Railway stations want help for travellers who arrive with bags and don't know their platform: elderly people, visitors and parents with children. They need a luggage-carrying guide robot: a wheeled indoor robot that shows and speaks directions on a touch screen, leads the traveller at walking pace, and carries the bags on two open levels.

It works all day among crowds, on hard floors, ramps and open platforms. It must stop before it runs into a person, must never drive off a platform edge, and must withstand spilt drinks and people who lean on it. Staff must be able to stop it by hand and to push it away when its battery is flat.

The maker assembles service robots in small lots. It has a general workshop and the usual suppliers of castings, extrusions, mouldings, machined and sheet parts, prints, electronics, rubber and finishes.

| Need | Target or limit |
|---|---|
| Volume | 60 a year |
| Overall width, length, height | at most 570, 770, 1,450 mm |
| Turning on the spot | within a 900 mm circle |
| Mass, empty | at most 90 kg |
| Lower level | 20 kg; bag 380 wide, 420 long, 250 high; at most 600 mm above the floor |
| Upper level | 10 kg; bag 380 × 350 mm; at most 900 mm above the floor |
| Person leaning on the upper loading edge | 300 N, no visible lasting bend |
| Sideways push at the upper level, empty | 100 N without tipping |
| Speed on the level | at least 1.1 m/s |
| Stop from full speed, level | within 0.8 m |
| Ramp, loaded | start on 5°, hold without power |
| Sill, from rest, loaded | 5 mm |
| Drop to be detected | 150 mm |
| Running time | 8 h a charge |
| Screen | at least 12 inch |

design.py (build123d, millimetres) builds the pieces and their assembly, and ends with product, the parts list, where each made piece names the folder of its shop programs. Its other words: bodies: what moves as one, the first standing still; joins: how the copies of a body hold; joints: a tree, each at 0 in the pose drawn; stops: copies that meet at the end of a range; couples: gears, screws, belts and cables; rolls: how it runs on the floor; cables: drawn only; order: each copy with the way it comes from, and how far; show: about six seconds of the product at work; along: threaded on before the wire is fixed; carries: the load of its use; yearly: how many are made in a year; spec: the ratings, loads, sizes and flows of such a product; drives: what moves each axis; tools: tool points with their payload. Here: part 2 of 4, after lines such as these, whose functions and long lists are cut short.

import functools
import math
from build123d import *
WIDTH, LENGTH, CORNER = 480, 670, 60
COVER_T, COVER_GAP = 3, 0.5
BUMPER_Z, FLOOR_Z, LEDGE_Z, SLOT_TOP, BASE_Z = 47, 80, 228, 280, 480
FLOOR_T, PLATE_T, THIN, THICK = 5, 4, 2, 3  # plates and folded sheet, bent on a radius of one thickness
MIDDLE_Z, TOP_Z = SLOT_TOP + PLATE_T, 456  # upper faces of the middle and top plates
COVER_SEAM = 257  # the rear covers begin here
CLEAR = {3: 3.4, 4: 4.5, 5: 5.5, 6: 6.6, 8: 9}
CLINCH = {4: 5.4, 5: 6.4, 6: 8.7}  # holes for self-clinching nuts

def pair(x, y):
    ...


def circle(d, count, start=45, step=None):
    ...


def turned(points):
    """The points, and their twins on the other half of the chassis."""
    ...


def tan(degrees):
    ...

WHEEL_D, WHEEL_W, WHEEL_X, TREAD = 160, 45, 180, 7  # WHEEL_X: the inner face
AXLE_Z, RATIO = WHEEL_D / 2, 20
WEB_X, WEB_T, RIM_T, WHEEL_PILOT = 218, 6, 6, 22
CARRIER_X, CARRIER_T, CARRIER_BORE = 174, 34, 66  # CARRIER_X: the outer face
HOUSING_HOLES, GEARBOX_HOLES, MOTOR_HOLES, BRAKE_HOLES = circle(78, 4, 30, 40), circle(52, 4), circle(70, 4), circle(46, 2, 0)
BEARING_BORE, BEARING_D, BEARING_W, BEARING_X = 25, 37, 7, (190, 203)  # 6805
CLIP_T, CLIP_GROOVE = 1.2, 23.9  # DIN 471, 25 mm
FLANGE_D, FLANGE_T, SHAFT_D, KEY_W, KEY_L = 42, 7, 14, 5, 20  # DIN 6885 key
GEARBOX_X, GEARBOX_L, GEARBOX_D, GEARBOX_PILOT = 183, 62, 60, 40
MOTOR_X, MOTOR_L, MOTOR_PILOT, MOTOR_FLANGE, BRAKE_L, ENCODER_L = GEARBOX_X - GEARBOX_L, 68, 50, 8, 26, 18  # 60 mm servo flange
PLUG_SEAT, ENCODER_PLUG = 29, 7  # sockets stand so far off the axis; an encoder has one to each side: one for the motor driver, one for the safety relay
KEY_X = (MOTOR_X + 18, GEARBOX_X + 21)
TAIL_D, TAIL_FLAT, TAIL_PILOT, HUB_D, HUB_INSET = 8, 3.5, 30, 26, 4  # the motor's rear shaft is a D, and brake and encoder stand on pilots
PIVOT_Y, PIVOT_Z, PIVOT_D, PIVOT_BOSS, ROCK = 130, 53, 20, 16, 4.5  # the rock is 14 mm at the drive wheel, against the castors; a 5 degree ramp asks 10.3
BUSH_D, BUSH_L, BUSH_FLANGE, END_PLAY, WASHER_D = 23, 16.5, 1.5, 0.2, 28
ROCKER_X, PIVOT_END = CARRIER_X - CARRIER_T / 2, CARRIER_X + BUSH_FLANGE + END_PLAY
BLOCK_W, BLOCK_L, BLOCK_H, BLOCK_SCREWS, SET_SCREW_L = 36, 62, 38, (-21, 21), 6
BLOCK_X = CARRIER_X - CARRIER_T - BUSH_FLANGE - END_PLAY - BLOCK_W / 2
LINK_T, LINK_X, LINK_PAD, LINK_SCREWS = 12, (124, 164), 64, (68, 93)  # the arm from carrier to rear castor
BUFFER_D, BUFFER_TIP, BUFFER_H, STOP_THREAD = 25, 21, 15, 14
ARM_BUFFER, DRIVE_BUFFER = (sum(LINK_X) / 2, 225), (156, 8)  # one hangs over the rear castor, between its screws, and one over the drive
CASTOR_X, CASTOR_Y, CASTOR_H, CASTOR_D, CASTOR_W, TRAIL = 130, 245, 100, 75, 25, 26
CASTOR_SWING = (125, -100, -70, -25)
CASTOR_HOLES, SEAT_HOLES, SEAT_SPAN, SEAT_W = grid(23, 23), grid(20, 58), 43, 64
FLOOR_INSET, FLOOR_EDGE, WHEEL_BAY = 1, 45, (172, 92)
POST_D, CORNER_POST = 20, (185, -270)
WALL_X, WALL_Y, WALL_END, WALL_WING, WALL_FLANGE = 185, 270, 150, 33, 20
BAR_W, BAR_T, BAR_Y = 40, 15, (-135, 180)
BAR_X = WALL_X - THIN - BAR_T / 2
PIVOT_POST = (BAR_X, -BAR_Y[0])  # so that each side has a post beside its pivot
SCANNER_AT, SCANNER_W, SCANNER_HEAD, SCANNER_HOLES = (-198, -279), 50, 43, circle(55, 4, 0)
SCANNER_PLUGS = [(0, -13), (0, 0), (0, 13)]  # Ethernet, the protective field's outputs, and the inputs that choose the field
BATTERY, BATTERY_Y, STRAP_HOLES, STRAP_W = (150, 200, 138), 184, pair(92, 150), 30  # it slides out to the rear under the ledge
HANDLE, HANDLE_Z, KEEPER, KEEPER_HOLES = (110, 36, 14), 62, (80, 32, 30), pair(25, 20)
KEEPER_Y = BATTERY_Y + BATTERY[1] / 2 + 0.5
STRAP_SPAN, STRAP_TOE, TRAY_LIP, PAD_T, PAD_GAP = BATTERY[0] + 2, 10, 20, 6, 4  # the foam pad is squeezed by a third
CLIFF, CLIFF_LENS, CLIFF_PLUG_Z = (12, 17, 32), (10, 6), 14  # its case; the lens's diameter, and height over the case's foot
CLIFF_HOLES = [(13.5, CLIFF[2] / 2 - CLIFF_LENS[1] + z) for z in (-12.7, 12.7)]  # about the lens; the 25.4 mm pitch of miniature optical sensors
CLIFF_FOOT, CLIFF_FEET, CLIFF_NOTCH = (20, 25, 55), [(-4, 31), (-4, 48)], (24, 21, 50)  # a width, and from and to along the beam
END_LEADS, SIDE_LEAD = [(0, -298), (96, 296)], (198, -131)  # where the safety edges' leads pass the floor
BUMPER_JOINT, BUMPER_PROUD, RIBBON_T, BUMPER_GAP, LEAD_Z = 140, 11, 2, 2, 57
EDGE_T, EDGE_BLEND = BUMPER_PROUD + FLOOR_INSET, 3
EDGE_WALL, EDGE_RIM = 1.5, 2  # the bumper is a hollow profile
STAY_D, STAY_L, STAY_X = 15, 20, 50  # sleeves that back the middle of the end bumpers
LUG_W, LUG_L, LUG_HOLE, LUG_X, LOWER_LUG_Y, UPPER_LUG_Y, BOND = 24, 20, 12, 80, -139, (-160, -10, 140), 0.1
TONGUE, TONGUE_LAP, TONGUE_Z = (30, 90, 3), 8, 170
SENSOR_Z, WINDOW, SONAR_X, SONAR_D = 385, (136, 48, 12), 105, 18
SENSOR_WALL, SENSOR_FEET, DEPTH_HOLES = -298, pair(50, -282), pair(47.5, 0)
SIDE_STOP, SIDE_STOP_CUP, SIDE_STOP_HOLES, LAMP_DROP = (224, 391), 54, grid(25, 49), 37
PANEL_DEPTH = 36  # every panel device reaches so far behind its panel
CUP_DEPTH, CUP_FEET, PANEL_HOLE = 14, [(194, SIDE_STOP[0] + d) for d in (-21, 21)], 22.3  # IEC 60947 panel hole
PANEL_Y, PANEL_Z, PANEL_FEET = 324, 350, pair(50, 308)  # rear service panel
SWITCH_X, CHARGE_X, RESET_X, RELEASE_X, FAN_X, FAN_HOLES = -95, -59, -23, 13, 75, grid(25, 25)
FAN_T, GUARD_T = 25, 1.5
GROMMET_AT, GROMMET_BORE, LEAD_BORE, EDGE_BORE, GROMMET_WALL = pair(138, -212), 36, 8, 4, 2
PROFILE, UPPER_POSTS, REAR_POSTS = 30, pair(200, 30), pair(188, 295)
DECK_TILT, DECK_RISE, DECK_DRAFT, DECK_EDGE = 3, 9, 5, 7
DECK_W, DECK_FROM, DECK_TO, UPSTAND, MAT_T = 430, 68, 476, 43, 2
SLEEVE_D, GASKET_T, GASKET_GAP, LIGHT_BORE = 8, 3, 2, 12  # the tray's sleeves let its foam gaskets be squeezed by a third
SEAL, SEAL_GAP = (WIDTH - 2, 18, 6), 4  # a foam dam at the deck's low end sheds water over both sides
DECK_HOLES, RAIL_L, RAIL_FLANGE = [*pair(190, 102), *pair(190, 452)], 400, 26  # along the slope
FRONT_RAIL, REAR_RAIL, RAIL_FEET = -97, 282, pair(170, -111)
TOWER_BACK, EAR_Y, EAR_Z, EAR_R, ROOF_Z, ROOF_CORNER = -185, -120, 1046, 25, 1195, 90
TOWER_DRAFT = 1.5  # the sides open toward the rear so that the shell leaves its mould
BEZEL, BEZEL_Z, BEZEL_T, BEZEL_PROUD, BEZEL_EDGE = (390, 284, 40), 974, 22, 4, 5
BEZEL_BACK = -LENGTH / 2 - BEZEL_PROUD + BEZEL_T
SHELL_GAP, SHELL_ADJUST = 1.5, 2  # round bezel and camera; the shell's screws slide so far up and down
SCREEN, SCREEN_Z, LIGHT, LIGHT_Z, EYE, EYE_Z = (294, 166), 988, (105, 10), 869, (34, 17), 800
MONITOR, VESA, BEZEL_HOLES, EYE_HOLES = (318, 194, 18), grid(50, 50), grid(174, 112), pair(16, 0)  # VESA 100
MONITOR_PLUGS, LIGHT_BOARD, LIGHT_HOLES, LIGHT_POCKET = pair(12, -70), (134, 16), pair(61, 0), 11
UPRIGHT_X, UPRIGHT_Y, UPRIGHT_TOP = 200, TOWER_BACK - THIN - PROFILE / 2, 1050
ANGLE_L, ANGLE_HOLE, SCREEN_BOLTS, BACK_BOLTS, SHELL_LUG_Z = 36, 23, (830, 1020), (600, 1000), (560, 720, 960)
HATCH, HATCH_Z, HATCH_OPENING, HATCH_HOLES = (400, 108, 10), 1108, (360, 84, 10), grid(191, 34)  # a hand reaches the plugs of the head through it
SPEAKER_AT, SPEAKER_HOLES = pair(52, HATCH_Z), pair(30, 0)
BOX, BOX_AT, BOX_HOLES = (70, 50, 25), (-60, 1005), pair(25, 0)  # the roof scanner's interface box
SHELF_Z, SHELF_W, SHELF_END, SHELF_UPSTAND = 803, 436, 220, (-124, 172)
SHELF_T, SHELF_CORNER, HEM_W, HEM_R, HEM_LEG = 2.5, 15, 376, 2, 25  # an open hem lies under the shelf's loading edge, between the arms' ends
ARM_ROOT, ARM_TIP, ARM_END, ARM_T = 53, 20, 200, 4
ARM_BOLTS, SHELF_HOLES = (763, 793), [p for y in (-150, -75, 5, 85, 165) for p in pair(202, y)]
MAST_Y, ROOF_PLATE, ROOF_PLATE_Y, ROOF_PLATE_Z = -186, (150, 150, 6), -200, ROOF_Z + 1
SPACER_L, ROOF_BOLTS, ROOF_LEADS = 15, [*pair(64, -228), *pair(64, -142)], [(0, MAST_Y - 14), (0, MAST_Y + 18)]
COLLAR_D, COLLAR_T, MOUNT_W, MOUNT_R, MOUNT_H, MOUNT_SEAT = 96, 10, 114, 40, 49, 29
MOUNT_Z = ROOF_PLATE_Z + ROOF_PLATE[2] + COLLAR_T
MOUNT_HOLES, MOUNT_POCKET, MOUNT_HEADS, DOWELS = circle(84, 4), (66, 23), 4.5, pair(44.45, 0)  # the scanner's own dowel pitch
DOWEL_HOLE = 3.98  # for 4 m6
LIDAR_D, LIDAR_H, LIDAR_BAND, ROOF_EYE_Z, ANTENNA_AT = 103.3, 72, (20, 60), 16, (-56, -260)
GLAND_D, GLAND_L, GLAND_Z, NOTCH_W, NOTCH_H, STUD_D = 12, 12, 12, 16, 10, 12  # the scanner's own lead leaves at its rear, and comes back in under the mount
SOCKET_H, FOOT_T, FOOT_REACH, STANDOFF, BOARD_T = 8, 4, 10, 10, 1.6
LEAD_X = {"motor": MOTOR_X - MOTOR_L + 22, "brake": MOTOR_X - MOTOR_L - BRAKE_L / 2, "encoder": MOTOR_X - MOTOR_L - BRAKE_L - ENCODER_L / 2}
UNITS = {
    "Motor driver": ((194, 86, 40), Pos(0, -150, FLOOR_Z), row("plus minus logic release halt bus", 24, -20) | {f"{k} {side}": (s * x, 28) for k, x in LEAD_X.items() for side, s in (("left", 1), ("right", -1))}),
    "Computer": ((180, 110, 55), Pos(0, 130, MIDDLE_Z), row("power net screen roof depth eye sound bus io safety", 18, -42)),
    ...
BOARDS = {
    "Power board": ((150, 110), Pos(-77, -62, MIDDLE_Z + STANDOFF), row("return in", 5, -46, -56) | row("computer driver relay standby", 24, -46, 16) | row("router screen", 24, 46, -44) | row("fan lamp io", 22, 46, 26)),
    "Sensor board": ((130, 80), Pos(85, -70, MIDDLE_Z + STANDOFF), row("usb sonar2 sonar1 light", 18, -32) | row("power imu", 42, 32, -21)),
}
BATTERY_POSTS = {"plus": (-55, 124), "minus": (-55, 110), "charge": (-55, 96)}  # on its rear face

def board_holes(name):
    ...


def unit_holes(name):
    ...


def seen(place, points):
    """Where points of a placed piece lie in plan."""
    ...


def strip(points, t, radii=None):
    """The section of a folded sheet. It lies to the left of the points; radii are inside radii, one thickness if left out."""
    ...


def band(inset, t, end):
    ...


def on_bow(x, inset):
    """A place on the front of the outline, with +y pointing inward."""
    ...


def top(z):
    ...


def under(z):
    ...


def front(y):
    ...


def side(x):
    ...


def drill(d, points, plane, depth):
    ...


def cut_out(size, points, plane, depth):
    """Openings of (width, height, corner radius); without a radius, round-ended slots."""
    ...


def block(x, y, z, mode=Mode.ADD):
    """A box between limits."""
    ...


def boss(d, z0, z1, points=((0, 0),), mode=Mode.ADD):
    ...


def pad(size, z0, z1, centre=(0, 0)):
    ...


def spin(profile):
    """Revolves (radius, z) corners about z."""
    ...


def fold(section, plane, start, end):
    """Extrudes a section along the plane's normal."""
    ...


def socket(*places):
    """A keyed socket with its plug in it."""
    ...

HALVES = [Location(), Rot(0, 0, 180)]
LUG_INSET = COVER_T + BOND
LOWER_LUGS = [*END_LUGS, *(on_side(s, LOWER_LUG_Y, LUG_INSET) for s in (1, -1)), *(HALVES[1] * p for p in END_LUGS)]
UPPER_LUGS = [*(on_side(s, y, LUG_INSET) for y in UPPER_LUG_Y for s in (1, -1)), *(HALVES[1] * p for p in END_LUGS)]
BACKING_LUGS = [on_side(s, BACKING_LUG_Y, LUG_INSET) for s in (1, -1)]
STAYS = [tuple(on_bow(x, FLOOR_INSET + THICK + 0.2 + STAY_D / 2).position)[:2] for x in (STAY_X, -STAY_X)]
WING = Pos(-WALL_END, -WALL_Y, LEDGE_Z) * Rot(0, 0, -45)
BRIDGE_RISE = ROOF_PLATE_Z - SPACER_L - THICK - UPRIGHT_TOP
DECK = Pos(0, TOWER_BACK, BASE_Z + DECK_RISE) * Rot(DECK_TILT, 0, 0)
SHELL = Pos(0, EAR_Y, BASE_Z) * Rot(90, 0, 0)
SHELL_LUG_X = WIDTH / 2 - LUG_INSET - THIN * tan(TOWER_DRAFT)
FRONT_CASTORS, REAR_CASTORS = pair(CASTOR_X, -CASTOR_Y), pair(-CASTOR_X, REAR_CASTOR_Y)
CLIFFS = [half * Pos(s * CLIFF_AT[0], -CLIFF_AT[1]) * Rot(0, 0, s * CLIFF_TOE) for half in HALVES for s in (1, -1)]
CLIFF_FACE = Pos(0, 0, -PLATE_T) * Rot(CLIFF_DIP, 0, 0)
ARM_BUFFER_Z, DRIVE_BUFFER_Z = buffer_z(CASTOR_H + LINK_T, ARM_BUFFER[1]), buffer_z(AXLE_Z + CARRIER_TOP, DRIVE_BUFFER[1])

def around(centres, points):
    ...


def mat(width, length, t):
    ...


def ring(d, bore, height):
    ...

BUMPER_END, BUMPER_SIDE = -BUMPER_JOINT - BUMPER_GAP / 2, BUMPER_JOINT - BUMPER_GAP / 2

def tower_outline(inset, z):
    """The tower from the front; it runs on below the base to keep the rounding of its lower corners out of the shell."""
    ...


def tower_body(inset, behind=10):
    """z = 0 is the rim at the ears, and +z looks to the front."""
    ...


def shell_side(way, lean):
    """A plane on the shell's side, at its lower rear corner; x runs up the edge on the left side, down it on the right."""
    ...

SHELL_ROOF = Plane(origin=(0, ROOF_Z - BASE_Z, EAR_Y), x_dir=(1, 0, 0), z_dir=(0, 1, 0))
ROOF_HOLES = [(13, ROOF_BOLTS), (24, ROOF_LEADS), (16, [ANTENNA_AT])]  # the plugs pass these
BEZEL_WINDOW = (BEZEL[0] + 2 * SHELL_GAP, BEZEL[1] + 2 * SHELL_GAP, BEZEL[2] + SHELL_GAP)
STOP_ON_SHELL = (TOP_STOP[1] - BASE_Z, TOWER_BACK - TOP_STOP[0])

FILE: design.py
def make_tower_shell():
    face = top(LENGTH / 2 + EAR_Y)
    with BuildPart() as shell:
        add(tower_body(0))
        add(tower_body(COVER_T, 12), mode=Mode.SUBTRACT)
        block((-WIDTH, WIDTH), (0, ROOF_Z), (0, LENGTH), Mode.INTERSECT)
        cut_out(BEZEL_WINDOW, [(0, BEZEL_Z - BASE_Z)], face, 30)
        cut_out(EYE, [(0, EYE_Z - BASE_Z)], face, 10)
        for way in (1, -1):
            cut_out((1000, 200, EAR_R), [(way * (EAR_Z - BASE_Z - 500), -100)], shell_side(way, 0).offset(10), 20)
        drill(PANEL_HOLE, [STOP_ON_SHELL], shell_side(1, -TOWER_DRAFT).offset(1), 6)
        for d, points in ROOF_HOLES:
            drill(d, points, SHELL_ROOF, 15)
    return shell.part


# ---------------------------------------------------------------- tower

def make_back_panel():
    """Stands on the top plate, closes the tower, and steps back under the head."""
    step, rear, roof = EAR_Z - TOP_Z, EAR_Y - TOWER_BACK - THIN, ROOF_Z - TOP_Z
    with BuildPart() as panel:
        fold(strip([(0, 0), (0, step), (rear, step), (rear, roof)], THIN), Plane.YZ, -WIDTH / 2, WIDTH / 2)
        with BuildSketch(front(rear + 1)) as outline, Locations((0, BASE_Z - TOP_Z)):
            add(tower_outline(COVER_T + 1.5, 0))
            Rectangle(WIDTH - 2 * COVER_T - 2, 2 * roof, mode=Mode.INTERSECT)
        extrude(outline.sketch, amount=rear + 5, mode=Mode.INTERSECT)
        drill(CLEAR[6], [p for z in BACK_BOLTS + ARM_BOLTS for p in pair(UPRIGHT_X, z - TOP_Z)], front(-THIN), THIN)
        cut_out((CLEAR[4], CLEAR[4] + 2 * SHELL_ADJUST), [p for z in SHELL_LUG_Z for p in pair(SHELL_LUG_X - LUG_HOLE, z - TOP_Z)], front(-THIN), THIN)
        drill(CLEAR[4], around([(BOX_AT[0], BOX_AT[1] - TOP_Z)], BOX_HOLES), front(-THIN), THIN)
        cut_out(HATCH_OPENING, [(0, HATCH_Z - TOP_Z)], front(rear - THIN), THIN)
        drill(CLINCH[4], around([(0, HATCH_Z - TOP_Z)], HATCH_HOLES), front(rear - THIN), THIN)
        cut_out((4, 40), [(10 * k, 144) for k in range(-8, 9)], front(-THIN), THIN)
    return panel.part


def make_head_hatch():
    """Closes the back of the head, and carries the speakers."""
    speakers, face = [(x, 0) for x, _ in SPEAKER_AT], top(THIN)
    with BuildPart() as hatch:
        pad(HATCH, 0, THIN)
        drill(CLEAR[4], HATCH_HOLES, face, THIN)
        drill(CLEAR[3], around(speakers, SPEAKER_HOLES), face, THIN)
        cut_out((3, 36), around(speakers, [(6 * k, 0) for k in range(-3, 4)]), face, THIN)
    return hatch.part


def make_screen_bracket():
    """Its web carries bezel, screen and camera, and its flanges stop under the roof bridge."""
    x, reach, face = UPRIGHT_X - PROFILE / 2, UPRIGHT_Y + 12 - BEZEL_BACK, front(0)
    with BuildPart() as bracket:
        fold(strip([(-x, reach), (-x, 0), (x, 0), (x, reach)], THIN), Plane.XY, SCREEN_BOLTS[0] - 20 - BEZEL_Z, UPRIGHT_TOP - BEZEL_Z)
        block((5 - x, x - 5), (0, THIN), (EYE_Z - 18 - BEZEL_Z, BEZEL_HOLES[-1][1] + 10))
        drill(CLEAR[4], BEZEL_HOLES + around([(0, SCREEN_Z - BEZEL_Z)], VESA), face, THIN)
        drill(CLEAR[3], around([(0, EYE_Z - BEZEL_Z)], EYE_HOLES), face, THIN)
        drill(18, [(0, EYE_Z - BEZEL_Z)], face, THIN)
        drill(LIGHT_BORE + 2 * GROMMET_WALL, [(0, LIGHT_Z - BEZEL_Z)], face, THIN)
        cut_out((50, 22, 5), [(0, SCREEN_Z - BEZEL_Z + MONITOR_PLUGS[0][1])], face, THIN)
        drill(CLEAR[6], [(UPRIGHT_Y - BEZEL_BACK, z - BEZEL_Z) for z in SCREEN_BOLTS], side(x), 2 * x)
    return bracket.part


def make_bezel():
    """z = 0 is its back."""
    screen, light = [(0, BEZEL_Z - SCREEN_Z)], (0, BEZEL_Z - LIGHT_Z)
    with BuildPart() as bezel:
        pad(BEZEL, 0, BEZEL_T)
        fillet(bezel.edges().group_by(Axis.Z)[-1], BEZEL_EDGE)
        cut_out((MONITOR[0] + 2, MONITOR[1] + 2, 7), screen, under(0), MONITOR[2] + 0.5)
        cut_out((SCREEN[0] + 1, SCREEN[1] + 1, 2.5), screen, under(0), BEZEL_T)
        cut_out((LIGHT_BOARD[0] + 6, LIGHT_BOARD[1] + 4, 4), [light], under(0), LIGHT_POCKET)
        cut_out(LIGHT, [light], under(0), BEZEL_T)
        drill(2.3, around([light], LIGHT_HOLES), under(LIGHT_POCKET), 9)
        drill(5, BEZEL_HOLES, under(0), 10)
    return bezel.part


def make_light_bar():
    with BuildPart() as bar:
        with BuildSketch():
            SlotOverall(LIGHT[0] - 0.2, LIGHT[1] - 0.2)
        extrude(amount=5)
    return bar.part


def make_roof_bridge():
    """Carries the roof scanner on the uprights, free of the shell."""
    foot, knee, crown, height = UPRIGHT_X + PROFILE / 2, UPRIGHT_X - 24, 82, BRIDGE_RISE
    with BuildPart() as bridge:
        fold(strip([(-foot, 0), (-knee, 0), (-crown, height), (crown, height), (knee, 0), (foot, 0)], THICK), Plane.XZ, -ROOF_BOLTS[2][1] - 12, -ROOF_BOLTS[0][1] + 12)
        drill(CLEAR[8], pair(UPRIGHT_X, UPRIGHT_Y), top(THICK), THICK)
        drill(CLINCH[5], ROOF_BOLTS, top(height + THICK), THICK)
        drill(70, [(0, MAST_Y)], top(height + THICK), THICK)
    return bridge.part


def make_roof_spacer():
    return ring(10, CLEAR[5], SPACER_L)


def make_roof_plate():
    t = ROOF_PLATE[2]
    with BuildPart() as plate:
        pad((*ROOF_PLATE[:2], 12), 0, t, (0, ROOF_PLATE_Y - MAST_Y))
        drill(MOUNT_POCKET[0], [(0, 0)], top(t), t)
        drill(CLEAR[5], around([(0, -MAST_Y)], ROOF_BOLTS), top(t), t)
        drill(4, MOUNT_HOLES, top(t), t)
        drill(STUD_D, around([(0, -MAST_Y)], [ANTENNA_AT]), top(t), t)
    return plate.part


def make_scanner_collar():
    with BuildPart() as collar:
        add(ring(COLLAR_D, MOUNT_POCKET[0], COLLAR_T))
        drill(CLEAR[4], MOUNT_HOLES, top(COLLAR_T), COLLAR_T)
    return collar.part


def make_scanner_mount():
    """Seat and heat sink of the roof scanner, with a camera in its front."""
    seat = top(MOUNT_SEAT)
    with BuildPart() as mount:
        pad((MOUNT_W, MOUNT_W, MOUNT_R), 0, MOUNT_H)
        drill(LIDAR_D + 1.7, [(0, 0)], top(MOUNT_H), MOUNT_H - MOUNT_SEAT)
        drill(MOUNT_POCKET[0], [(0, 0)], under(0), MOUNT_POCKET[1])
        drill(CLEAR[6], [(0, 0)], seat, MOUNT_SEAT)
        for z in ((0, NOTCH_H), (MOUNT_SEAT, MOUNT_H)):
            block((-NOTCH_W / 2, NOTCH_W / 2), (0, MOUNT_W), z, Mode.SUBTRACT)
        drill(CLEAR[4], MOUNT_HOLES, seat, MOUNT_SEAT)
        drill(8, MOUNT_HOLES, seat, MOUNT_HEADS)
        drill(DOWEL_HOLE, DOWELS, seat, MOUNT_SEAT)
        drill(STUD_D, [(0, ROOF_EYE_Z)], front(-MOUNT_W / 2), (MOUNT_W - MOUNT_POCKET[0]) / 2 + 2)
    return mount.part


def tray(width, start, end, upstand, holes, corner, t):
    """A flat tray with a rounded upstand at each side."""
    x = width / 2
    with BuildPart() as pan:
        fold(strip([(-x, UPSTAND), (-x, 0), (x, 0), (x, UPSTAND)], t), Plane.XZ, -upstand[1], -upstand[0])
        fillet(pan.edges().filter_by(Axis.X).group_by(Axis.Z)[-1], 10)
        pad((width - 4 * t - 2, end - start, corner), 0, t, (0, (start + end) / 2))
        drill(CLEAR[4], holes, top(t), t)
    return pan.part


def make_deck_tray():
    return tray(DECK_W, SEAL[2] + 2, DECK_TO + 5, (DECK_FROM, DECK_TO), DECK_HOLES, 4, THIN)


def make_shelf():
    """The hem bears a traveller who leans on the loading edge with 300 N."""
    edge, under_side = SHELF_END - HEM_R - SHELF_T, -2 * HEM_R
    with BuildPart() as shelf:
        add(tray(SHELF_W, TOWER_BACK + 3, edge, SHELF_UPSTAND, SHELF_HOLES, SHELF_CORNER, SHELF_T))
        with BuildSketch(Plane.YZ):
            with BuildLine():
                inner = ThreePointArc((edge, 0), (edge + HEM_R, -HEM_R), (edge, under_side))
                outer = ThreePointArc((edge, SHELF_T), (SHELF_END, -HEM_R), (edge, under_side - SHELF_T))
                Line(inner @ 0, outer @ 0)
                Polyline(inner @ 1, inner @ 1 - (HEM_LEG, 0), outer @ 1 - (HEM_LEG, 0), outer @ 1)
            make_face()
        extrude(amount=HEM_W / 2, both=True)
    return shelf.part


def make_luggage_mat():
    return mat(360, 380, MAT_T)


def make_tray_gasket():
    """Lies between the deck cover and the tray, over a rail."""
    with BuildPart() as gasket:
        pad((RAIL_L, RAIL_FLANGE, 4), 0, GASKET_T)
        drill(SLEEVE_D + 0.2, pair(DECK_HOLES[0][0], 0), top(GASKET_T), GASKET_T)
    return gasket.part


def deck_rail(y, way):
    """A Z rail whose upper flange follows the deck's slope, toward +y or -y."""
    height = lambda at: BASE_Z + DECK_RISE + (at - TOWER_BACK) * tan(DECK_TILT) - COVER_T / math.cos(math.radians(DECK_TILT)) - THIN - TOP_Z
    points = [(y - way * 32, 0), (y + way * THIN, 0), (y + way * THIN, height(y + way * THIN)), (y + way * RAIL_FLANGE, height(y + way * RAIL_FLANGE))]
    with BuildPart() as rail:
        fold(strip(points[::way], THIN), Plane.YZ, -RAIL_L / 2, RAIL_L / 2)
        drill(CLINCH[4], DECK_HOLES, Plane(Pos(0, 0, -TOP_Z) * DECK), 8)
        drill(CLEAR[4], RAIL_FEET, top(THIN), THIN)
        drill(CLEAR[8], REAR_POSTS, top(THIN), THIN)
    return rail.part


def make_front_rail():
    return deck_rail(FRONT_RAIL, 1)


def make_rear_rail():
    return deck_rail(REAR_RAIL, -1)


def make_left_shelf_arm():
    """The origin is its outer, upper corner at the tower."""
    x, end, bend = SHELF_W / 2, ARM_END - TOWER_BACK, 2 * ARM_T + 1
    first = SHELF_HOLES[0][1] - 12 - TOWER_BACK  # from here to the arm's end, a flange lies under the shelf
    with BuildPart() as arm:
        with BuildSketch(side(-ARM_T)):
            Polygon((bend, -ARM_ROOT), (bend + 3, -ARM_ROOT), (end, -ARM_TIP), (end, -bend - 1),
                    (first - ARM_T, -bend - 1), (first - ARM_T, 0), (bend, 0), align=None)
        extrude(amount=ARM_T)
        fold(strip([(0, -bend - 1), (0, 0), (-28, 0)], ARM_T), Plane.XZ, -end, -first)
        fold(strip([(-32, 0), (0, 0), (0, bend)], ARM_T), Plane.XY, -ARM_ROOT, 0)
        drill(CLEAR[6], [(UPRIGHT_X - x, z - SHELF_Z) for z in ARM_BOLTS], front(0), ARM_T)
        drill(4, [(u - x, v - TOWER_BACK) for u, v in SHELF_HOLES if u > 0], top(0), ARM_T)
    return arm.part


def make_right_shelf_arm():
    with BuildPart() as arm:
        add(make_left_shelf_arm())
        mirror(about=Plane.YZ, mode=Mode.REPLACE)
    return arm.part


# ---------------------------------------------------------------- carriers of sensors, buttons and boards

def make_sensor_bracket():
    z = SENSOR_Z - MIDDLE_Z
    with BuildPart() as bracket:
        fold(strip([(0, z + 25), (0, 0), (26, 0)], THIN), Plane.YZ, -SONAR_X - 20, SONAR_X + 20)
        drill(SONAR_D + 0.5, pair(SONAR_X, z) + [(0, z)], front(0), THIN)
        drill(CLEAR[4], around([(0, z)], DEPTH_HOLES), front(0), THIN)
        drill(CLEAR[4], around([(0, -SENSOR_WALL)], SENSOR_FEET), top(THIN), THIN)
    return bracket.part


def make_floor_sensor_bracket():
    """Its cheek reaches forward into the plate's notch, and holds the sensor by its side."""
    (width, start, end), x, bend = CLIFF_FOOT, CLIFF[0] / 2 + THIN, 2 * THIN + 1
    with BuildPart() as bracket:
        with BuildSketch(side(x - THIN)):
            Polygon((end, bend), (end, 12), (12, 27), (-1, 27), (8, -7), (start - 6, -7), (start - 6, bend), align=None)
        extrude(amount=THIN)
        fold(strip([(x - width, 0), (x, 0), (x, bend)], THIN), Plane.XZ, -end, -start)
        drill(CLEAR[3], CLIFF_HOLES, Plane(CLIFF_FACE * side(x).location), THIN)
        drill(CLEAR[4], CLIFF_FEET, top(THIN), THIN)
    return bracket.part


def make_service_panel():
    z = PANEL_Z - MIDDLE_Z
    with BuildPart() as panel:
        fold(strip([(-26, 0), (0, 0), (0, z + 40)], THIN), Plane.YZ, -120, 120)
        drill(PANEL_HOLE, [(x, z) for x in (SWITCH_X, CHARGE_X, RESET_X, RELEASE_X)], front(-THIN), THIN)
        drill(56, [(FAN_X, z)], front(-THIN), THIN)
        drill(CLEAR[4], around([(FAN_X, z)], FAN_HOLES), front(-THIN), THIN)
        drill(CLEAR[4], around([(0, -PANEL_Y)], PANEL_FEET), top(THIN), THIN)
    return panel.part


def make_stop_housing():
    """A sunken cup for the side stop button."""
    drop, feet = SIDE_STOP[1] - MIDDLE_Z, [(x - WIDTH / 2 + COVER_T, y - SIDE_STOP[0]) for x, y in CUP_FEET]
    with BuildPart() as housing:
        block((-8, 0), (-32, 32), (-56, 56))
        block((-8, 0), (-27, 27), (-drop, -56))
        block((feet[0][0] - 8, 0), (-27, 27), (-drop, 6 - drop))
        with BuildSketch(Plane.XZ):
            Polygon((-8, 6 - drop), (-45, 6 - drop), (-8, -44), align=None)
        extrude(amount=12, both=True)
        with BuildSketch(Plane.YZ):
            Circle(SIDE_STOP_CUP / 2 + 3)
        extrude(amount=-CUP_DEPTH - 3)
        drill(SIDE_STOP_CUP, [(0, 0)], side(0), CUP_DEPTH)
        drill(PANEL_HOLE + 0.2, [(0, 0)], side(0), CUP_DEPTH + 3)
        drill(4, SIDE_STOP_HOLES, side(0), 8)
        drill(5.2, [(0, -LAMP_DROP)], side(0), 8)
        drill(CLEAR[4], feet, top(6 - drop), 6)
    return housing.part


def bare_board(size, holes):
    with BuildPart() as board:
        pad((*size, 2), 0, BOARD_T)
        drill(3.2, holes, top(BOARD_T), BOARD_T)
    return board.part


def make_power_board():
    return bare_board(BOARDS["Power board"][0], board_holes("Power board"))


def make_sensor_board():
    return bare_board(BOARDS["Sensor board"][0], board_holes("Sensor board"))


def make_light_board():
    return bare_board(LIGHT_BOARD, LIGHT_HOLES)


# ---------------------------------------------------------------- bought: fasteners

def hexagon(across, z0, z1, mode=Mode.ADD):
    with BuildSketch(top(z0)) as outline:
        RegularPolygon(across / 2, 6, major_radius=False)
    extrude(outline.sketch, amount=z1 - z0, mode=mode)


@functools.cache
def make_screw(name):
    """ISO 4762 cap screws and ISO 7380 button heads, by their standard's name."""
    d, length = (float(v) for v in name.split(" M")[1].split("x"))
    r, c, button = d / 2, min(0.12 * d, 0.6), name.startswith("ISO7380")
    head = {3: (5.5, 5.7), 4: (7, 7.6), 5: (8.5, 9.5), 6: (10, 10.5), 8: (13, 14)}[d][button] / 2
    height = 0.55 * d if button else d
    crown = [(head, 0.15 * height), (0.9 * head, 0.4 * height), (0.45 * head, height)] if button else [(head, 0.9 * d), (head - 0.08 * d, d)]
    with BuildPart() as screw:
        spin([(0, -length), (r - c, -length), (r, c - length), (r, 0), (head, 0), *crown, (0, height)])
        hexagon((0.6 if button else 0.8) * d, 0.45 * height, height, Mode.SUBTRACT)
    return screw.part


def plain_screw(d, length, head, height):
    with BuildPart() as screw:
        spin([(0, -length), (d / 2, -length), (d / 2, 0), (head / 2, 0), (head / 2, 0.6 * height), (head * 0.35, height), (0, height)])
    return screw.part


def set_screw(d, length):
    with BuildPart() as screw:
        spin([(0, -length), (0.4 * d, -length), (d / 2, 0.1 * d - length), (d / 2, 0), (0, 0)])
        hexagon(d / 2, -d / 2, 0, Mode.SUBTRACT)
    return screw.part


def disc(d, height):
    with BuildPart() as part:
        boss(d, 0, height)
    return part.part


def clinch_nut(d):
    body, height = {4: (7.9, 2), 5: (8.7, 2), 6: (11, 4)}[d]
    with BuildPart() as part:
        boss(body, 0, height)
        boss(CLINCH[d], -0.9, 0)
        drill(d, [(0, 0)], top(height), height + 1)
    return part.part


def nut(across, d, height):
    with BuildPart() as part:
        hexagon(across, 0, height)
        drill(d, [(0, 0)], top(height), height)
    return part.part


def insert(d, length):
    with BuildPart() as part:
        boss(d + 1, -length, 0)
        drill(d, [(0, 0)], top(0), length)
    return part.part


def make_slot_nut():
    """z = 0 is the profile's face, and the slot runs along y."""
    with BuildPart() as part:
        fold(Face(Wire.make_polygon([(-7.5, -2.2), (-7.5, -4.5), (-5.3, -7), (5.3, -7), (7.5, -4.5), (7.5, -2.2)])), Plane.XZ, -8, 8)
        block((-3.9, 3.9), (-8, 8), (-2.2, -0.5))
        drill(6, [(0, 0)], top(0), 7)
    return part.part


def make_board_spacer():
    with BuildPart() as part:
        hexagon(5.5, 0, STANDOFF)
        boss(3, -PLATE_T, 0)
        drill(3, [(0, 0)], top(STANDOFF), 7)
    return part.part


def grommet(bore, t):
    r, lip = bore / 2 + GROMMET_WALL, bore / 2 + GROMMET_WALL + (1.5 if bore > 20 else 0.7)
    with BuildPart() as part:
        spin([(bore / 2, -t - 1.5), (lip, -t - 1.5), (lip, -t), (r, -t), (r, 0), (lip, 0), (lip, 1.5), (bore / 2, 1.5)])
    return part.part


# ---------------------------------------------------------------- bought: drive and castors

def keyseat(z):
    cut_out((KEY_W, KEY_L), [(0, z)], side(SHAFT_D / 2), 3)


def make_key():
    with BuildPart() as key:
        with BuildSketch(side(SHAFT_D / 2 - 3)):
            SlotOverall(KEY_L, KEY_W, rotation=90)
        extrude(amount=KEY_W)
    return key.part


def make_gearbox():
    """z = 0 is the output face."""
    with BuildPart() as case:
        boss(GEARBOX_D, -GEARBOX_L, 0)
        boss(GEARBOX_PILOT, 0, 3)
        pad((GEARBOX_D, GEARBOX_D, 5), -GEARBOX_L, 14 - GEARBOX_L)
        boss(MOTOR_PILOT + 0.04, -GEARBOX_L, 3.5 - GEARBOX_L, mode=Mode.SUBTRACT)
        boss(26.2, -GEARBOX_L, -3, mode=Mode.SUBTRACT)
        boss(42, -34.1, -3, mode=Mode.SUBTRACT)
        boss(SHAFT_D + 0.1, -3, 3, mode=Mode.SUBTRACT)
        drill(5, GEARBOX_HOLES, top(0), 11)
        drill(4, MOTOR_HOLES, under(-GEARBOX_L), 11)
    return case.part


def make_gearbox_output():
    with BuildPart() as shaft:
        boss(41.8, -25.3, -3.1)
        boss(SHAFT_D, -3.1, WEB_X - GEARBOX_X)
        keyseat(KEY_X[1] - GEARBOX_X)
    return shaft.part


def make_gearbox_sun():
    with BuildPart() as sun:
        boss(26, 5 - GEARBOX_L, -25.5)
        boss(41.8, -34, -25.5)
        boss(SHAFT_D + 0.02, -GEARBOX_L, 32 - GEARBOX_L, mode=Mode.SUBTRACT)
        block((0, 9.3), (-KEY_W / 2, KEY_W / 2), (-GEARBOX_L, 32 - GEARBOX_L), Mode.SUBTRACT)
    return sun.part


def motor_socket(z, across=(0,)):
    block((min(across) - 6, max(across) + 6), (20, PLUG_SEAT), (z - 4.5, z + 4.5))
    socket(*(Pos(x, PLUG_SEAT, z) * Rot(-90, 0, 0) for x in across))


def make_motor_stator():
    """z = 0 is the flange's face."""
    with BuildPart() as case:
        pad((GEARBOX_D, GEARBOX_D, 5), -MOTOR_FLANGE, 0)
        boss(MOTOR_PILOT, 0, 3)
        boss(58, -MOTOR_L, 0)
        boss(TAIL_PILOT, -MOTOR_L - 2, 0)
        motor_socket(LEAD_X["motor"] - MOTOR_X)
        boss(31, 8 - MOTOR_L, -MOTOR_FLANGE, mode=Mode.SUBTRACT)
        boss(SHAFT_D + 0.1, -MOTOR_FLANGE, 3, mode=Mode.SUBTRACT)
        boss(TAIL_D + 0.1, -MOTOR_L - 2, 0, mode=Mode.SUBTRACT)
        drill(CLEAR[4], MOTOR_HOLES, top(0), MOTOR_FLANGE)
        drill(3, BRAKE_HOLES, under(-MOTOR_L), 8)
    return case.part


def make_motor_rotor():
    with BuildPart() as rotor:
        boss(30, 8.1 - MOTOR_L, -MOTOR_FLANGE - 0.1)
        boss(SHAFT_D, -MOTOR_FLANGE - 1, 30)
        boss(TAIL_D, 5 - MOTOR_L - BRAKE_L - ENCODER_L, -MOTOR_FLANGE)
        block((TAIL_FLAT, TAIL_D), (-TAIL_D, TAIL_D), (-MOTOR_L - BRAKE_L - ENCODER_L, -MOTOR_L - 3), Mode.SUBTRACT)
        keyseat(KEY_X[0] - MOTOR_X)
    return rotor.part


def tail_unit(length, spigot, sockets):
    """Case of the brake or encoder, centred on the pilot before it; z = 0 faces the motor."""
    with BuildPart() as case:
        boss(58, -length, 0)
        boss(TAIL_PILOT, -length - spigot, 0)
        motor_socket(-length / 2, sockets)
        drill(TAIL_PILOT + 0.04, [(0, 0)], top(0), 2.5)
        drill(TAIL_D + 1, [(0, 0)], top(0), length + spigot if spigot else HUB_INSET)
        boss(HUB_D + 0.2, HUB_INSET - length, -HUB_INSET, mode=Mode.SUBTRACT)
        drill(CLEAR[3], BRAKE_HOLES, top(0), length)
    return case.part


def tail_hub(length):
    """What turns inside the brake or encoder, with a D bore for the motor's shaft."""
    with BuildPart() as hub:
        with BuildSketch(top(HUB_INSET + 0.1 - length)):
            Circle(HUB_D / 2)
            Circle(TAIL_D / 2 + 0.01, mode=Mode.SUBTRACT)
            with Locations((TAIL_FLAT + 0.01, 0)):
                Rectangle(2, TAIL_D, align=(Align.MIN, Align.CENTER))
        extrude(amount=length - 2 * HUB_INSET - 0.2)
    return hub.part


def make_bushing():
    """z = 0 is the underside of its flange."""
    with BuildPart() as bush:
        boss(30, 0, BUSH_FLANGE)
        boss(BUSH_D + 0.04, BUSH_FLANGE - BUSH_L, 0)
        drill(PIVOT_D + 0.08, [(0, 0)], top(BUSH_FLANGE), BUSH_L)
    return bush.part


def make_circlip():
    with BuildPart() as clip:
        add(ring(28.6, CLIP_GROOVE, CLIP_T))
        block((0, 20), (-2, 2), (0, CLIP_T), Mode.SUBTRACT)
    return clip.part


def make_buffer():
    with BuildPart() as buffer:
        spin([(0, 0), (BUFFER_TIP / 2, 0), (BUFFER_D / 2, 3), (BUFFER_D / 2, BUFFER_H), (3, BUFFER_H), (3, BUFFER_H + 10), (0, BUFFER_H + 10)])
    return buffer.part


def make_castor_plate():
    """z = 0 is the mounting face."""
    with BuildPart() as plate:
        pad((60, 60, 7), -3, 0)
        boss(50, -8, -3)
        boss(12, -12.2, -8)
        boss(22, -15, -12.2)
        drill(CLEAR[6], CASTOR_HOLES, top(0), 3)
    return plate.part


def make_castor_fork():
    z, gap = CASTOR_D / 2 - CASTOR_H, CASTOR_W / 2 + 1.5
    with BuildPart() as fork:
        boss(50, -12.1, -8.1)
        drill(12.1, [(0, 0)], top(0), 13)
        for x in (gap, -gap - 2.5):
            with BuildSketch(side(x)):
                Polygon((-17, -12), (TRAIL - 7, z - 5), (TRAIL + 8.6, z), (19, -12), align=None)
                with Locations((TRAIL, z)):
                    Circle(9)
            extrude(amount=2.5)
        with Locations((0, TRAIL, z)):
            Cylinder(4, 2 * gap + 2, rotation=(0, 90, 0))
            with Locations((gap + 4, 0, 0), (-gap - 4, 0, 0)):
                Cylinder(6.5, 4, rotation=(0, 90, 0))
    return fork.part


def make_castor_hub():
    w = CASTOR_W / 2
    with BuildPart() as hub:
        spin([(4.05, -w - 1.3), (9, -w - 1.3), (26, 0.5 - w), (28, 1.5 - w), (28, -4), (30, -4), (30, 4), (28, 4), (28, w - 1.5), (26, w - 0.5), (9, w + 1.3), (4.05, w + 1.3)])
    return hub.part


def make_castor_tread():
    with BuildPart() as tread:
        boss(CASTOR_D, -CASTOR_W / 2, CASTOR_W / 2)
        fillet(tread.edges().filter_by(GeomType.CIRCLE), 6)
        boss(56, -CASTOR_W / 2, CASTOR_W / 2, mode=Mode.SUBTRACT)
        boss(60, -4, 4, mode=Mode.SUBTRACT)
    return tread.part


# ---------------------------------------------------------------- bought: sensors, controls and electrics

def boxed_unit(name):
    """A cased unit on a foot plate, with its sockets on top."""
    (w, l, h), _, sockets = UNITS[name]
    with BuildPart() as case:
        pad((w, l, 3), 0, h)
        pad((w + 2 * FOOT_REACH + 12, l - 24 if name == "Computer" else min(l - 2, STRAP_W), 3), 0, FOOT_T)
        drill(CLEAR[5 if name == "Motor driver" else 4], unit_holes(name), top(FOOT_T), FOOT_T)
        if name == "Computer":
            cut_out((7, 70, 1), [(12 * k, -12) for k in range(-6, 7)], top(h), 12)
        socket(*(Pos(x, y, h) for x, y in sockets.values()))
    return case.part


def make_battery():
    w, l, h = BATTERY
    with BuildPart() as pack:
        block((-w / 2, w / 2), (-l / 2, l / 2), (0, h))
        fillet(pack.edges(), 4)
        with BuildSketch(top(HANDLE_Z - HANDLE[2] / 2)), Locations((0, l / 2)):
            RectangleRounded(HANDLE[0], 2 * HANDLE[1], 12)
            RectangleRounded(HANDLE[0] - 16, 2 * HANDLE[1] - 16, 4, mode=Mode.SUBTRACT)
        extrude(amount=HANDLE[2])
        socket(*(Pos(x, l / 2, z) * Rot(-90, 0, 0) for x, z in BATTERY_POSTS.values()))
    return pack.part

def make_corner_scanner():
    """z = 0 is the face that hangs under the ledge."""
    r = SCANNER_HEAD / 2
    with BuildPart() as scanner:
        pad((SCANNER_W, SCANNER_W, 5), -35, 0)
        spin([(0, 0), (r, 0), (r, 10), (r - 3, 16), (r - 4, 42), (r - 2, 43), (r - 2, 48), (r - 3, 49), (0, 49)])
        drill(3, circle(2 * SCANNER_HOLES[0][0], 4), top(0), 8)
        socket(*(Pos(x, y) * under(-35).location for x, y in SCANNER_PLUGS))
    return scanner.part


def make_floor_sensor():
    """The origin is the middle of its lens, which looks along -y."""
    (width, depth, height), (lens, foot) = CLIFF, CLIFF_LENS
    with BuildPart() as sensor:
        pad((width, depth, 1), -foot, height - foot, (0, depth / 2))
        drill(lens, [(0, 0)], front(0), 0.5)
        drill(3, CLIFF_HOLES, side(width / 2), width)
        socket(Pos(0, depth, CLIFF_PLUG_Z) * Rot(-90, 0, 90))
    return sensor.part


def side_run(inset, t, end):
    """Like band, along the base's left side between the two end bumpers."""
    x, y = WIDTH / 2 - inset, end + 2 * BUMPER_JOINT
    return Face(Wire.make_polygon([(x, -y), (x, y), (x - t, y), (x - t, -y)]))


def edge_profile(run, lead):
    """The hollow rubber of a safety edge; its lead leaves through the back wall."""
    height = FLOOR_Z - BUMPER_Z
    outside, skin = run(-BUMPER_PROUD, EDGE_T, BUMPER_END), run(-BUMPER_PROUD, EDGE_WALL, BUMPER_END)
    chamber = run(EDGE_WALL - BUMPER_PROUD, EDGE_T - 2 * EDGE_WALL, BUMPER_END + 1)
    with BuildPart() as rubber:
        fold(outside, Plane.XY, 0, height)
        rims = rubber.edges().filter_by(Axis.Z, reverse=True)
        fillet(rims.filter_by(lambda edge: skin.distance_to(Vector((edge @ 0.5).X, (edge @ 0.5).Y)) < 0.01), EDGE_BLEND)
        extrude(top(EDGE_RIM) * chamber, amount=height - 2 * EDGE_RIM, dir=(0, 0, 1), mode=Mode.SUBTRACT)
        drill(EDGE_BORE + 3 * GROMMET_WALL, [(0, 0)], lead, 2 * EDGE_WALL)
    return rubber.part


def edge_ribbon(run):
    """Lies right behind the outer skin, so that it closes first and the chamber gives afterwards."""
    outline = run(EDGE_WALL - BUMPER_PROUD, RIBBON_T, BUMPER_END)
    with BuildPart() as ribbon:
        fold(outline, Plane.XY, 2 * EDGE_RIM, FLOOR_Z - BUMPER_Z - 2 * EDGE_RIM)
    return ribbon.part


def make_end_bumper():
    return edge_profile(band, Plane(origin=(0, FLOOR_INSET + 1 - LENGTH / 2, LEAD_Z - BUMPER_Z), z_dir=(0, 1, 0)))


def make_side_bumper():
    return edge_profile(side_run, Plane(origin=(WIDTH / 2 - FLOOR_INSET - 1, SIDE_LEAD[1], LEAD_Z - BUMPER_Z), z_dir=(-1, 0, 0)))


def make_depth_camera():
    """Like all sensors on a wall, it looks along +z from its mounting face."""
    with BuildPart() as camera:
        pad((124, 29, 14), 0, 26)
        drill(22, [(-47.5, 0), (-12, 0), (47.5, 0)], top(26), 1)
        drill(4, DEPTH_HOLES, under(0), 6)
        socket(under(0).location)
    return camera.part


SONAR_REACH = SENSOR_WALL - on_bow(SONAR_X, 0).position.Y


def make_sonar():
    with BuildPart() as sonar:
        boss(SONAR_D, -14, SONAR_REACH)
        chamfer(sonar.edges().group_by(Axis.Z)[-1], 1)
        hexagon(24, 0, 4)
        socket(under(-14).location)
    return sonar.part


def make_face_camera():
    with BuildPart() as camera:
        pad((44, 22, 3), 0, 13)
        with BuildSketch(top(13)):
            SlotOverall(EYE[0] - 2 * SHELL_GAP, EYE[1] - 2 * SHELL_GAP)
        extrude(amount=BEZEL_T - BEZEL_PROUD - 13.5)
        drill(3, EYE_HOLES, under(0), 6)
        socket(under(0).location)
    return camera.part


def make_monitor():
    with BuildPart() as monitor:
        pad((*MONITOR[:2], 7), 0, MONITOR[2])
        drill(4, VESA, under(0), 8)
        socket(*(Pos(x, y) * under(0).location for x, y in MONITOR_PLUGS))
    return monitor.part


def make_touch_glass():
    with BuildPart() as glass:
        pad((*SCREEN, 2), MONITOR[2], BEZEL_T - 0.5)
    return glass.part


def make_speaker():
    with BuildPart() as speaker:
        pad((70, 50, 6), 0, 6)
        spin([(0, 6), (23, 6), (16, 16), (16, 26), (0, 26)])
        drill(42, [(0, 0)], under(0), 3)
        drill(3, SPEAKER_HOLES, under(0), 6)
        socket(Pos(0, 0, 26))
    return speaker.part


def make_lidar():
    r, (low, high) = LIDAR_D / 2, LIDAR_BAND
    with BuildPart() as lidar:
        spin([(0, 0), (r, 0), (r, low), (r - 4, low), (r - 4, high), (r, high), (r, LIDAR_H - 5), (r - 4, LIDAR_H - 1), (0, LIDAR_H)])
        with Locations((0, r, GLAND_Z)):
            Cylinder(GLAND_D / 2, 2 * GLAND_L, rotation=(90, 0, 0))
        drill(6.35, [(0, 0)], under(0), 9)  # 1/4-20 UNC
        drill(4.1, DOWELS, under(0), 6)
    return lidar.part


def make_scanner_box():
    w, l, h = BOX
    with BuildPart() as case:
        pad((w, l, 4), 0, h)
        drill(4, BOX_HOLES, under(0), 8)
        socket(*(Pos(0, way * l / 2, h / 2) * Rot(-90 * way, 0, 0) for way in (1, -1)))
    return case.part


def make_roof_camera():
    """Its socket, drawn with the plug in it, is in the end of its stud."""
    with BuildPart() as camera:
        spin([(0, -26), (4.5, -26), (4.5, -14), (STUD_D / 2, -14), (STUD_D / 2, 0), (15, 0), (15, 9), (14, 10), (10, 10), (10, 7), (0, 7)])
    return camera.part


def make_antenna():
    """Its SMA socket, drawn with the plug on it, is in the end of its stud."""
    with BuildPart() as antenna:
        pad((30, 18, 5), 0, 48)
        fillet(antenna.edges().group_by(Axis.Z)[-1], 3)
        boss(STUD_D, -ROOF_PLATE[2], 0)
        hexagon(8, -ROOF_PLATE[2] - 12, 0)
    return antenna.part


def panel_device(collar, depth=PANEL_DEPTH):
    """Body of a 22 mm panel device; z = 0 is the panel's face."""
    with BuildPart() as device:
        spin([(0, -depth), (10.5, -depth), (10.5, -14), (11, -14), (11, 0), (15, 0), (15, collar - 1), (14, collar), (0, collar)])
        socket(under(-depth).location)
    return device.part


def stop_head(d):
    r = d / 2
    with BuildPart() as head:
        spin([(0, 7), (10, 7), (10, 11), (r, 12), (r, 18), (r - 3, 21), (0.45 * r, 22.5), (0, 23)])
    return head.part


def make_switch_knob():
    with BuildPart() as knob:
        spin([(0, -6), (6, -6), (6, -3), (4, -3), (4, 5), (13, 5), (13, 9), (0, 9)])
        pad((9, 30, 4), 9, 18)
    return knob.part


def make_main_switch():
    with BuildPart() as switch:
        add(panel_device(5))
        add(make_switch_knob(), mode=Mode.SUBTRACT)
    return switch.part


def make_release_switch():
    with BuildPart() as switch:
        add(panel_device(10))
        cut_out((2, 9), [(0, 0)], top(10), 8)
    return switch.part


def make_fan():
    with BuildPart() as fan:
        pad((60, 60, 4), 0, FAN_T)
        drill(57, [(0, 0)], top(FAN_T), FAN_T)
        boss(26, 2, 25)
        block((-29, 29), (-2, 2), (22, 25))
        block((-2, 2), (-29, 29), (22, 25))
        with Locations((0, 0, 11)), PolarLocations(19.5, 7):
            Box(16, 14, 1.2, rotation=(40, 0, 0))
        drill(4.3, FAN_HOLES, under(0), FAN_T)
    return fan.part


def make_fan_guard():
    with BuildPart() as guard:
        with BuildSketch():
            for radius in (28, 21, 14, 7):
                Circle(radius)
                Circle(radius - GUARD_T, mode=Mode.SUBTRACT)
            for angle in (45, -45):
                Rectangle(2 * math.hypot(*FAN_HOLES[0]), GUARD_T, rotation=angle)
            with Locations(*FAN_HOLES):
                Circle(4)
        extrude(amount=GUARD_T)
        drill(CLEAR[4], FAN_HOLES, top(GUARD_T), GUARD_T)
    return guard.part


def make_lamp():
    with BuildPart() as lamp:
        spin([(0, 0), (2.9, 0), (2.9, 1), (2.5, 1), (2.5, 6.1), (1.8, 7.9), (0, 8.6)])
        block((-1.5, 1.5), (-0.25, 0.25), (-4, 0))
    return lamp.part


# ---------------------------------------------------------------- where every copy stands

def on(plane, points):
    return [plane.location * Pos(p) for p in points]


def down(z, points):
    return on(top(z), points)


def up(z, points):
    return [Pos(x, y, z) * Rot(180, 0, 0) for x, y in points]


def rear(y, points):
    """On a face that looks to the rear, by x and z."""
    return [Pos(x, y, z) * Rot(-90, 0, 0) for x, z in points]


def twice(*places):
    return [half * place for half in HALVES for place in places]


def axle(x):
    return Pos(x, 0, AXLE_Z) * Plane.YZ.location


def on_axle(x, points, way=1):
    return twice(*(axle(x) * Pos(p) * Rot(90 - 90 * way, 0, 0) for p in points))


def screen_wall(z):
    return on(front(BEZEL_BACK), [(0, z)])


FLIP, UNDERSIDE, LEDGE_UNDER = Rot(180, 0, 0), FLOOR_Z - FLOOR_T, LEDGE_Z - THIN
CASTORS = FRONT_CASTORS + REAR_CASTORS
FORKS = [Pos(x, y, CASTOR_H) * Rot(0, 0, swing) for (x, y), swing in zip(CASTORS, CASTOR_SWING)]
CASTOR_AXLES = [fork * Pos(0, TRAIL, CASTOR_D / 2 - CASTOR_H) * Plane.YZ.location for fork in FORKS]
PIVOT = Pos(0, PIVOT_Y, PIVOT_Z)
BUSHES = [PIVOT * Pos(s * ROCKER_X + way * CARRIER_T / 2, 0) * Rot(0, 90 * way, 0) for s in (1, -1) for way in (1, -1)]
PIVOT_ENDS = [PIVOT * Pos(s * PIVOT_END, 0) * Rot(0, 90 * s, 0) for s in (1, -1)]
FLOOR_SENSORS = [Pos(0, 0, MIDDLE_Z) * place * CLIFF_FACE for place in CLIFFS]
STOP_FACE = WIDTH / 2 - COVER_T
STOPS = [SHELL * shell_side(1, -TOWER_DRAFT).location * Pos(STOP_ON_SHELL), *on(side(STOP_FACE - CUP_DEPTH), [SIDE_STOP])]
PANEL = rear(PANEL_Y, [(x, PANEL_Z) for x in (SWITCH_X, CHARGE_X, RESET_X, RELEASE_X)])
SONARS = on(front(SENSOR_WALL), pair(SONAR_X, SENSOR_Z))
MOUNT, SEAT_Z = Pos(0, MAST_Y, MOUNT_Z), MOUNT_Z + MOUNT_SEAT
INNER_X = UPRIGHT_X - PROFILE / 2
ANGLE_BOLTS = on(front(UPRIGHT_Y - PROFILE / 2), pair(UPRIGHT_X, TOP_Z + ANGLE_HOLE))
BRACKET_BOLTS = [Pos(s * INNER_X, UPRIGHT_Y, z) * Rot(0, -90 * s, 0) * Rot(0, 0, 90) for z in SCREEN_BOLTS for s in (1, -1)]
PANEL_BOLTS, SHELF_BOLTS = (rear(TOWER_BACK - THIN, [p for z in levels for p in pair(UPRIGHT_X, z)]) for levels in (BACK_BOLTS, ARM_BOLTS))
BOARD_POINTS = [p for name in BOARDS for p in seen(BOARDS[name][1], board_holes(name))]

AT = {
    "Floor plate": [Pos(0, 0, UNDERSIDE)],
    "Rear floor plate": [Pos(0, 0, UNDERSIDE)],
    "Tunnel": [Pos(0, 0, FLOOR_Z)],
    "Castor seat": down(FLOOR_Z, FRONT_CASTORS),
    "Castor plate": down(CASTOR_H, CASTORS),
    "Castor fork": FORKS,
    "Castor hub": CASTOR_AXLES,
    "Castor tread": CASTOR_AXLES,
    "Castor nut": up(CASTOR_H - 3, around(CASTORS, CASTOR_HOLES)),
    "Corner post": twice(*down(FLOOR_Z, [CORNER_POST])),
    "Wall post": twice(Pos(BAR_X, BAR_Y[0], FLOOR_Z), Pos(BAR_X, BAR_Y[1], FLOOR_Z)) + down(FLOOR_Z, [PIVOT_POST]),
    "Ledge": [Pos(0, 0, LEDGE_UNDER)],
    "End wall": twice(Pos(0, -WALL_Y, LEDGE_Z)),
    "Wall wing": twice(WING),
    "Side wall": twice(Pos(WALL_X, 0, LEDGE_Z)),
    "Corner scanner": twice(Pos(*SCANNER_AT, LEDGE_UNDER) * Rot(0, 0, 45)),
    "Floor sensor bracket": [Pos(0, 0, MIDDLE_Z) * place for place in CLIFFS],
    "Floor sensor": FLOOR_SENSORS,
    "Lead grommet": down(FLOOR_Z, END_LEADS + turned([SIDE_LEAD])),
    "Battery tray": [Pos(0, BATTERY_Y, FLOOR_Z)],
    "Battery": [Pos(0, BATTERY_Y, FLOOR_Z + THIN)],
    "Battery pad": [Pos(0, STRAP_HOLES[0][1], FLOOR_Z + THIN + BATTERY[2] + PAD_GAP - PAD_T)],
    "Battery strap": [Pos(0, STRAP_HOLES[0][1], FLOOR_Z + THIN)],
    "Battery keeper": [Pos(0, KEEPER_Y, FLOOR_Z)],
    "Carrier": [axle(CARRIER_X), axle(CARRIER_T - CARRIER_X)],
    "Castor arm": [Pos(0, 0, CASTOR_H), Pos(0, 0, CASTOR_H + LINK_T) * Rot(0, 180, 0)],
    "Pivot shaft": [PIVOT_ENDS[1] * FLIP],
    "Pivot block": [PIVOT * Pos(x, 0) for x in (BLOCK_X, -BLOCK_X)],
    "Pivot washer": PIVOT_ENDS,
    "Pivot set screw": up(PIVOT_Z - PIVOT_D / 2 - SET_SCREW_L, pair(BLOCK_X, PIVOT_Y)),
    "Bearing housing": twice(axle(CARRIER_X)),
    "Bearing outer ring": twice(*map(axle, BEARING_X)),
    "Bearing inner ring": twice(*map(axle, BEARING_X)),
    "Bearing spacer": twice(axle(BEARING_X[0] + BEARING_W)),
    "Axle": twice(axle(WEB_X)),
    "Circlip": twice(axle(BEARING_X[0] - CLIP_T)),
    "Wheel hub": twice(axle(WHEEL_X)),
    "Tyre": twice(axle(WHEEL_X)),
    "Hub cap": twice(axle(WEB_X + WEB_T)),
    "Gearbox": twice(axle(GEARBOX_X)),
    "Gearbox output": twice(axle(GEARBOX_X)),
    "Gearbox sun": twice(axle(GEARBOX_X)),
    "Motor stator": twice(axle(MOTOR_X)),
    "Motor rotor": twice(axle(MOTOR_X)),
    "Brake": twice(axle(MOTOR_X - MOTOR_L)),
    "Brake hub": twice(axle(MOTOR_X - MOTOR_L)),
    "Encoder": twice(axle(MOTOR_X - MOTOR_L - BRAKE_L)),
    "Encoder disc": twice(axle(MOTOR_X - MOTOR_L - BRAKE_L)),
    "Key": twice(*map(axle, KEY_X)),
    "Bushing": BUSHES,
    "Stop post": down(ARM_BUFFER_Z + BUFFER_H, pair(*ARM_BUFFER)),
    "Drive stop post": down(DRIVE_BUFFER_Z + BUFFER_H, pair(*DRIVE_BUFFER)),
    "Buffer": down(ARM_BUFFER_Z, pair(*ARM_BUFFER)) + down(DRIVE_BUFFER_Z, pair(*DRIVE_BUFFER)),
    "End carrier": twice(Pos(0, 0, BUMPER_Z)),
    "Contact strip": twice(Pos(0, 0, BUMPER_Z)),
    "End bumper": twice(Pos(0, 0, BUMPER_Z)),
    "End grommet": twice(*rear(FLOOR_INSET + THICK - LENGTH / 2, [(0, LEAD_Z)])),
    "Bumper stay": down(UNDERSIDE - STAY_L, turned(STAYS)),
    "Side carrier": twice(Pos(0, 0, BUMPER_Z)),
    "Side strip": twice(Pos(0, 0, BUMPER_Z)),
    "Side bumper": twice(Pos(0, 0, BUMPER_Z)),
    "Side grommet": twice(Pos(WIDTH / 2 - FLOOR_INSET - PLATE_T, SIDE_LEAD[1], LEAD_Z) * Rot(0, -90, 0)),
    "Wheel guard": twice(Pos(0, 0, FLOOR_Z)),
    "Middle plate": [Pos(0, 0, SLOT_TOP)],
    "Top plate": [Pos(0, 0, TOP_Z - PLATE_T)],
    "Grommet": down(MIDDLE_Z, GROMMET_AT) + down(TOP_Z, GROMMET_AT),
    "Frame post": down(MIDDLE_Z, UPPER_POSTS + REAR_POSTS),
    "Upright": down(MIDDLE_Z, pair(UPRIGHT_X, UPRIGHT_Y)),
    "Upright angle": down(TOP_Z, pair(UPRIGHT_X, UPRIGHT_Y - PROFILE / 2)),
    "Slot nut": ANGLE_BOLTS + BRACKET_BOLTS + PANEL_BOLTS + SHELF_BOLTS,
    **{name: [spec[1]] for name, spec in (UNITS | BOARDS).items()},
    "Board spacer": down(MIDDLE_Z, BOARD_POINTS),
    "Sensor bracket": [Pos(0, SENSOR_WALL, MIDDLE_Z)],
    "Depth camera": on(front(SENSOR_WALL), [(0, SENSOR_Z)]),
    "Sonar": SONARS,
    "Sonar nut": [p * Pos(0, 0, -THIN) * FLIP for p in SONARS],
    "Service panel": [Pos(0, PANEL_Y, MIDDLE_Z)],
    "Main switch": PANEL[:1],
    "Switch knob": PANEL[:1],
    "Charging socket": PANEL[1:2],
    "Reset button": PANEL[2:3],
    "Release switch": PANEL[3:],
    "Fan": on(front(PANEL_Y - THIN), [(FAN_X, PANEL_Z)]),
    "Fan guard": on(front(PANEL_Y - THIN - FAN_T), [(FAN_X, PANEL_Z)]),
    "Fan nut": on(front(PANEL_Y - THIN - FAN_T - GUARD_T), around([(FAN_X, PANEL_Z)], FAN_HOLES)),
    "Stop housing": [Pos(STOP_FACE, *SIDE_STOP)],
    "Housing insert": on(side(STOP_FACE), around([SIDE_STOP], SIDE_STOP_HOLES)),
    "Power lamp": on(side(STOP_FACE - 9), [(SIDE_STOP[0], SIDE_STOP[1] - LAMP_DROP)]),
    "Stop button": STOPS[:1],
    "Stop head": STOPS[:1],
    "Side stop button": STOPS[1:],
    "Side stop head": STOPS[1:],
    "Panel nut": [p * Pos(0, 0, -COVER_T) * FLIP for p in STOPS] + [p * Pos(0, 0, -THIN) * FLIP for p in PANEL],
    "Lower front cover": [Pos(0, 0, FLOOR_Z)],
    "Lower rear cover": [Pos(0, 0, FLOOR_Z) * HALVES[1]],
    "Cover tongue": [Pos(x * (WIDTH / 2 - LUG_INSET), COVER_SEAM + TONGUE_LAP - TONGUE[0] / 2, TONGUE_Z) * Rot(90, -90 * x, 0) for x in (1, -1)],
    "Upper front cover": [Pos(0, 0, SLOT_TOP)],
    "Upper rear cover": [Pos(0, 0, SLOT_TOP) * HALVES[1]],
    "Cover lug": [Pos(0, 0, FLOOR_Z) * p for p in LOWER_LUGS] + [Pos(0, 0, TOP_Z - PLATE_T) * p * Rot(0, 180, 0) for p in UPPER_LUGS] + [Pos(0, 0, FLOOR_Z) * p for p in BACKING_LUGS],
    "Sensor pane": [Pos(0, 0, SENSOR_Z)],
    "Front rail": [Pos(0, 0, TOP_Z)],
    "Rear rail": [Pos(0, 0, TOP_Z)],
    "Deck cover": [Pos(0, 0, BASE_Z)],
    "Deck seal": rear(TOWER_BACK, [(0, BASE_Z + SEAL[1] / 2)]),
    "Tray sleeve": on(Plane(DECK).offset(-COVER_T), DECK_HOLES),
    "Tray gasket": [DECK * Pos(0, y) for _, y in DECK_HOLES[::2]],
    "Deck tray": [DECK * Pos(0, 0, GASKET_GAP)],
    "Luggage mat": [DECK * Pos(0, (DECK_FROM + DECK_TO) / 2, GASKET_GAP + THIN), Pos(0, (TOWER_BACK + SHELF_END) / 2, SHELF_Z + SHELF_T)],
    "Shelf": [Pos(0, 0, SHELF_Z)],
    "Left shelf arm": [Pos(SHELF_W / 2, TOWER_BACK, SHELF_Z)],
    "Right shelf arm": [Pos(-SHELF_W / 2, TOWER_BACK, SHELF_Z)],
    "Back panel": [Pos(0, TOWER_BACK, TOP_Z)],
    "Scanner box": on(front(TOWER_BACK - THIN), [BOX_AT]),
    "Head hatch": rear(EAR_Y - THIN, [(0, HATCH_Z)]),
    "Speaker": on(front(EAR_Y - THIN), SPEAKER_AT),
    "Tower shell": [SHELL],
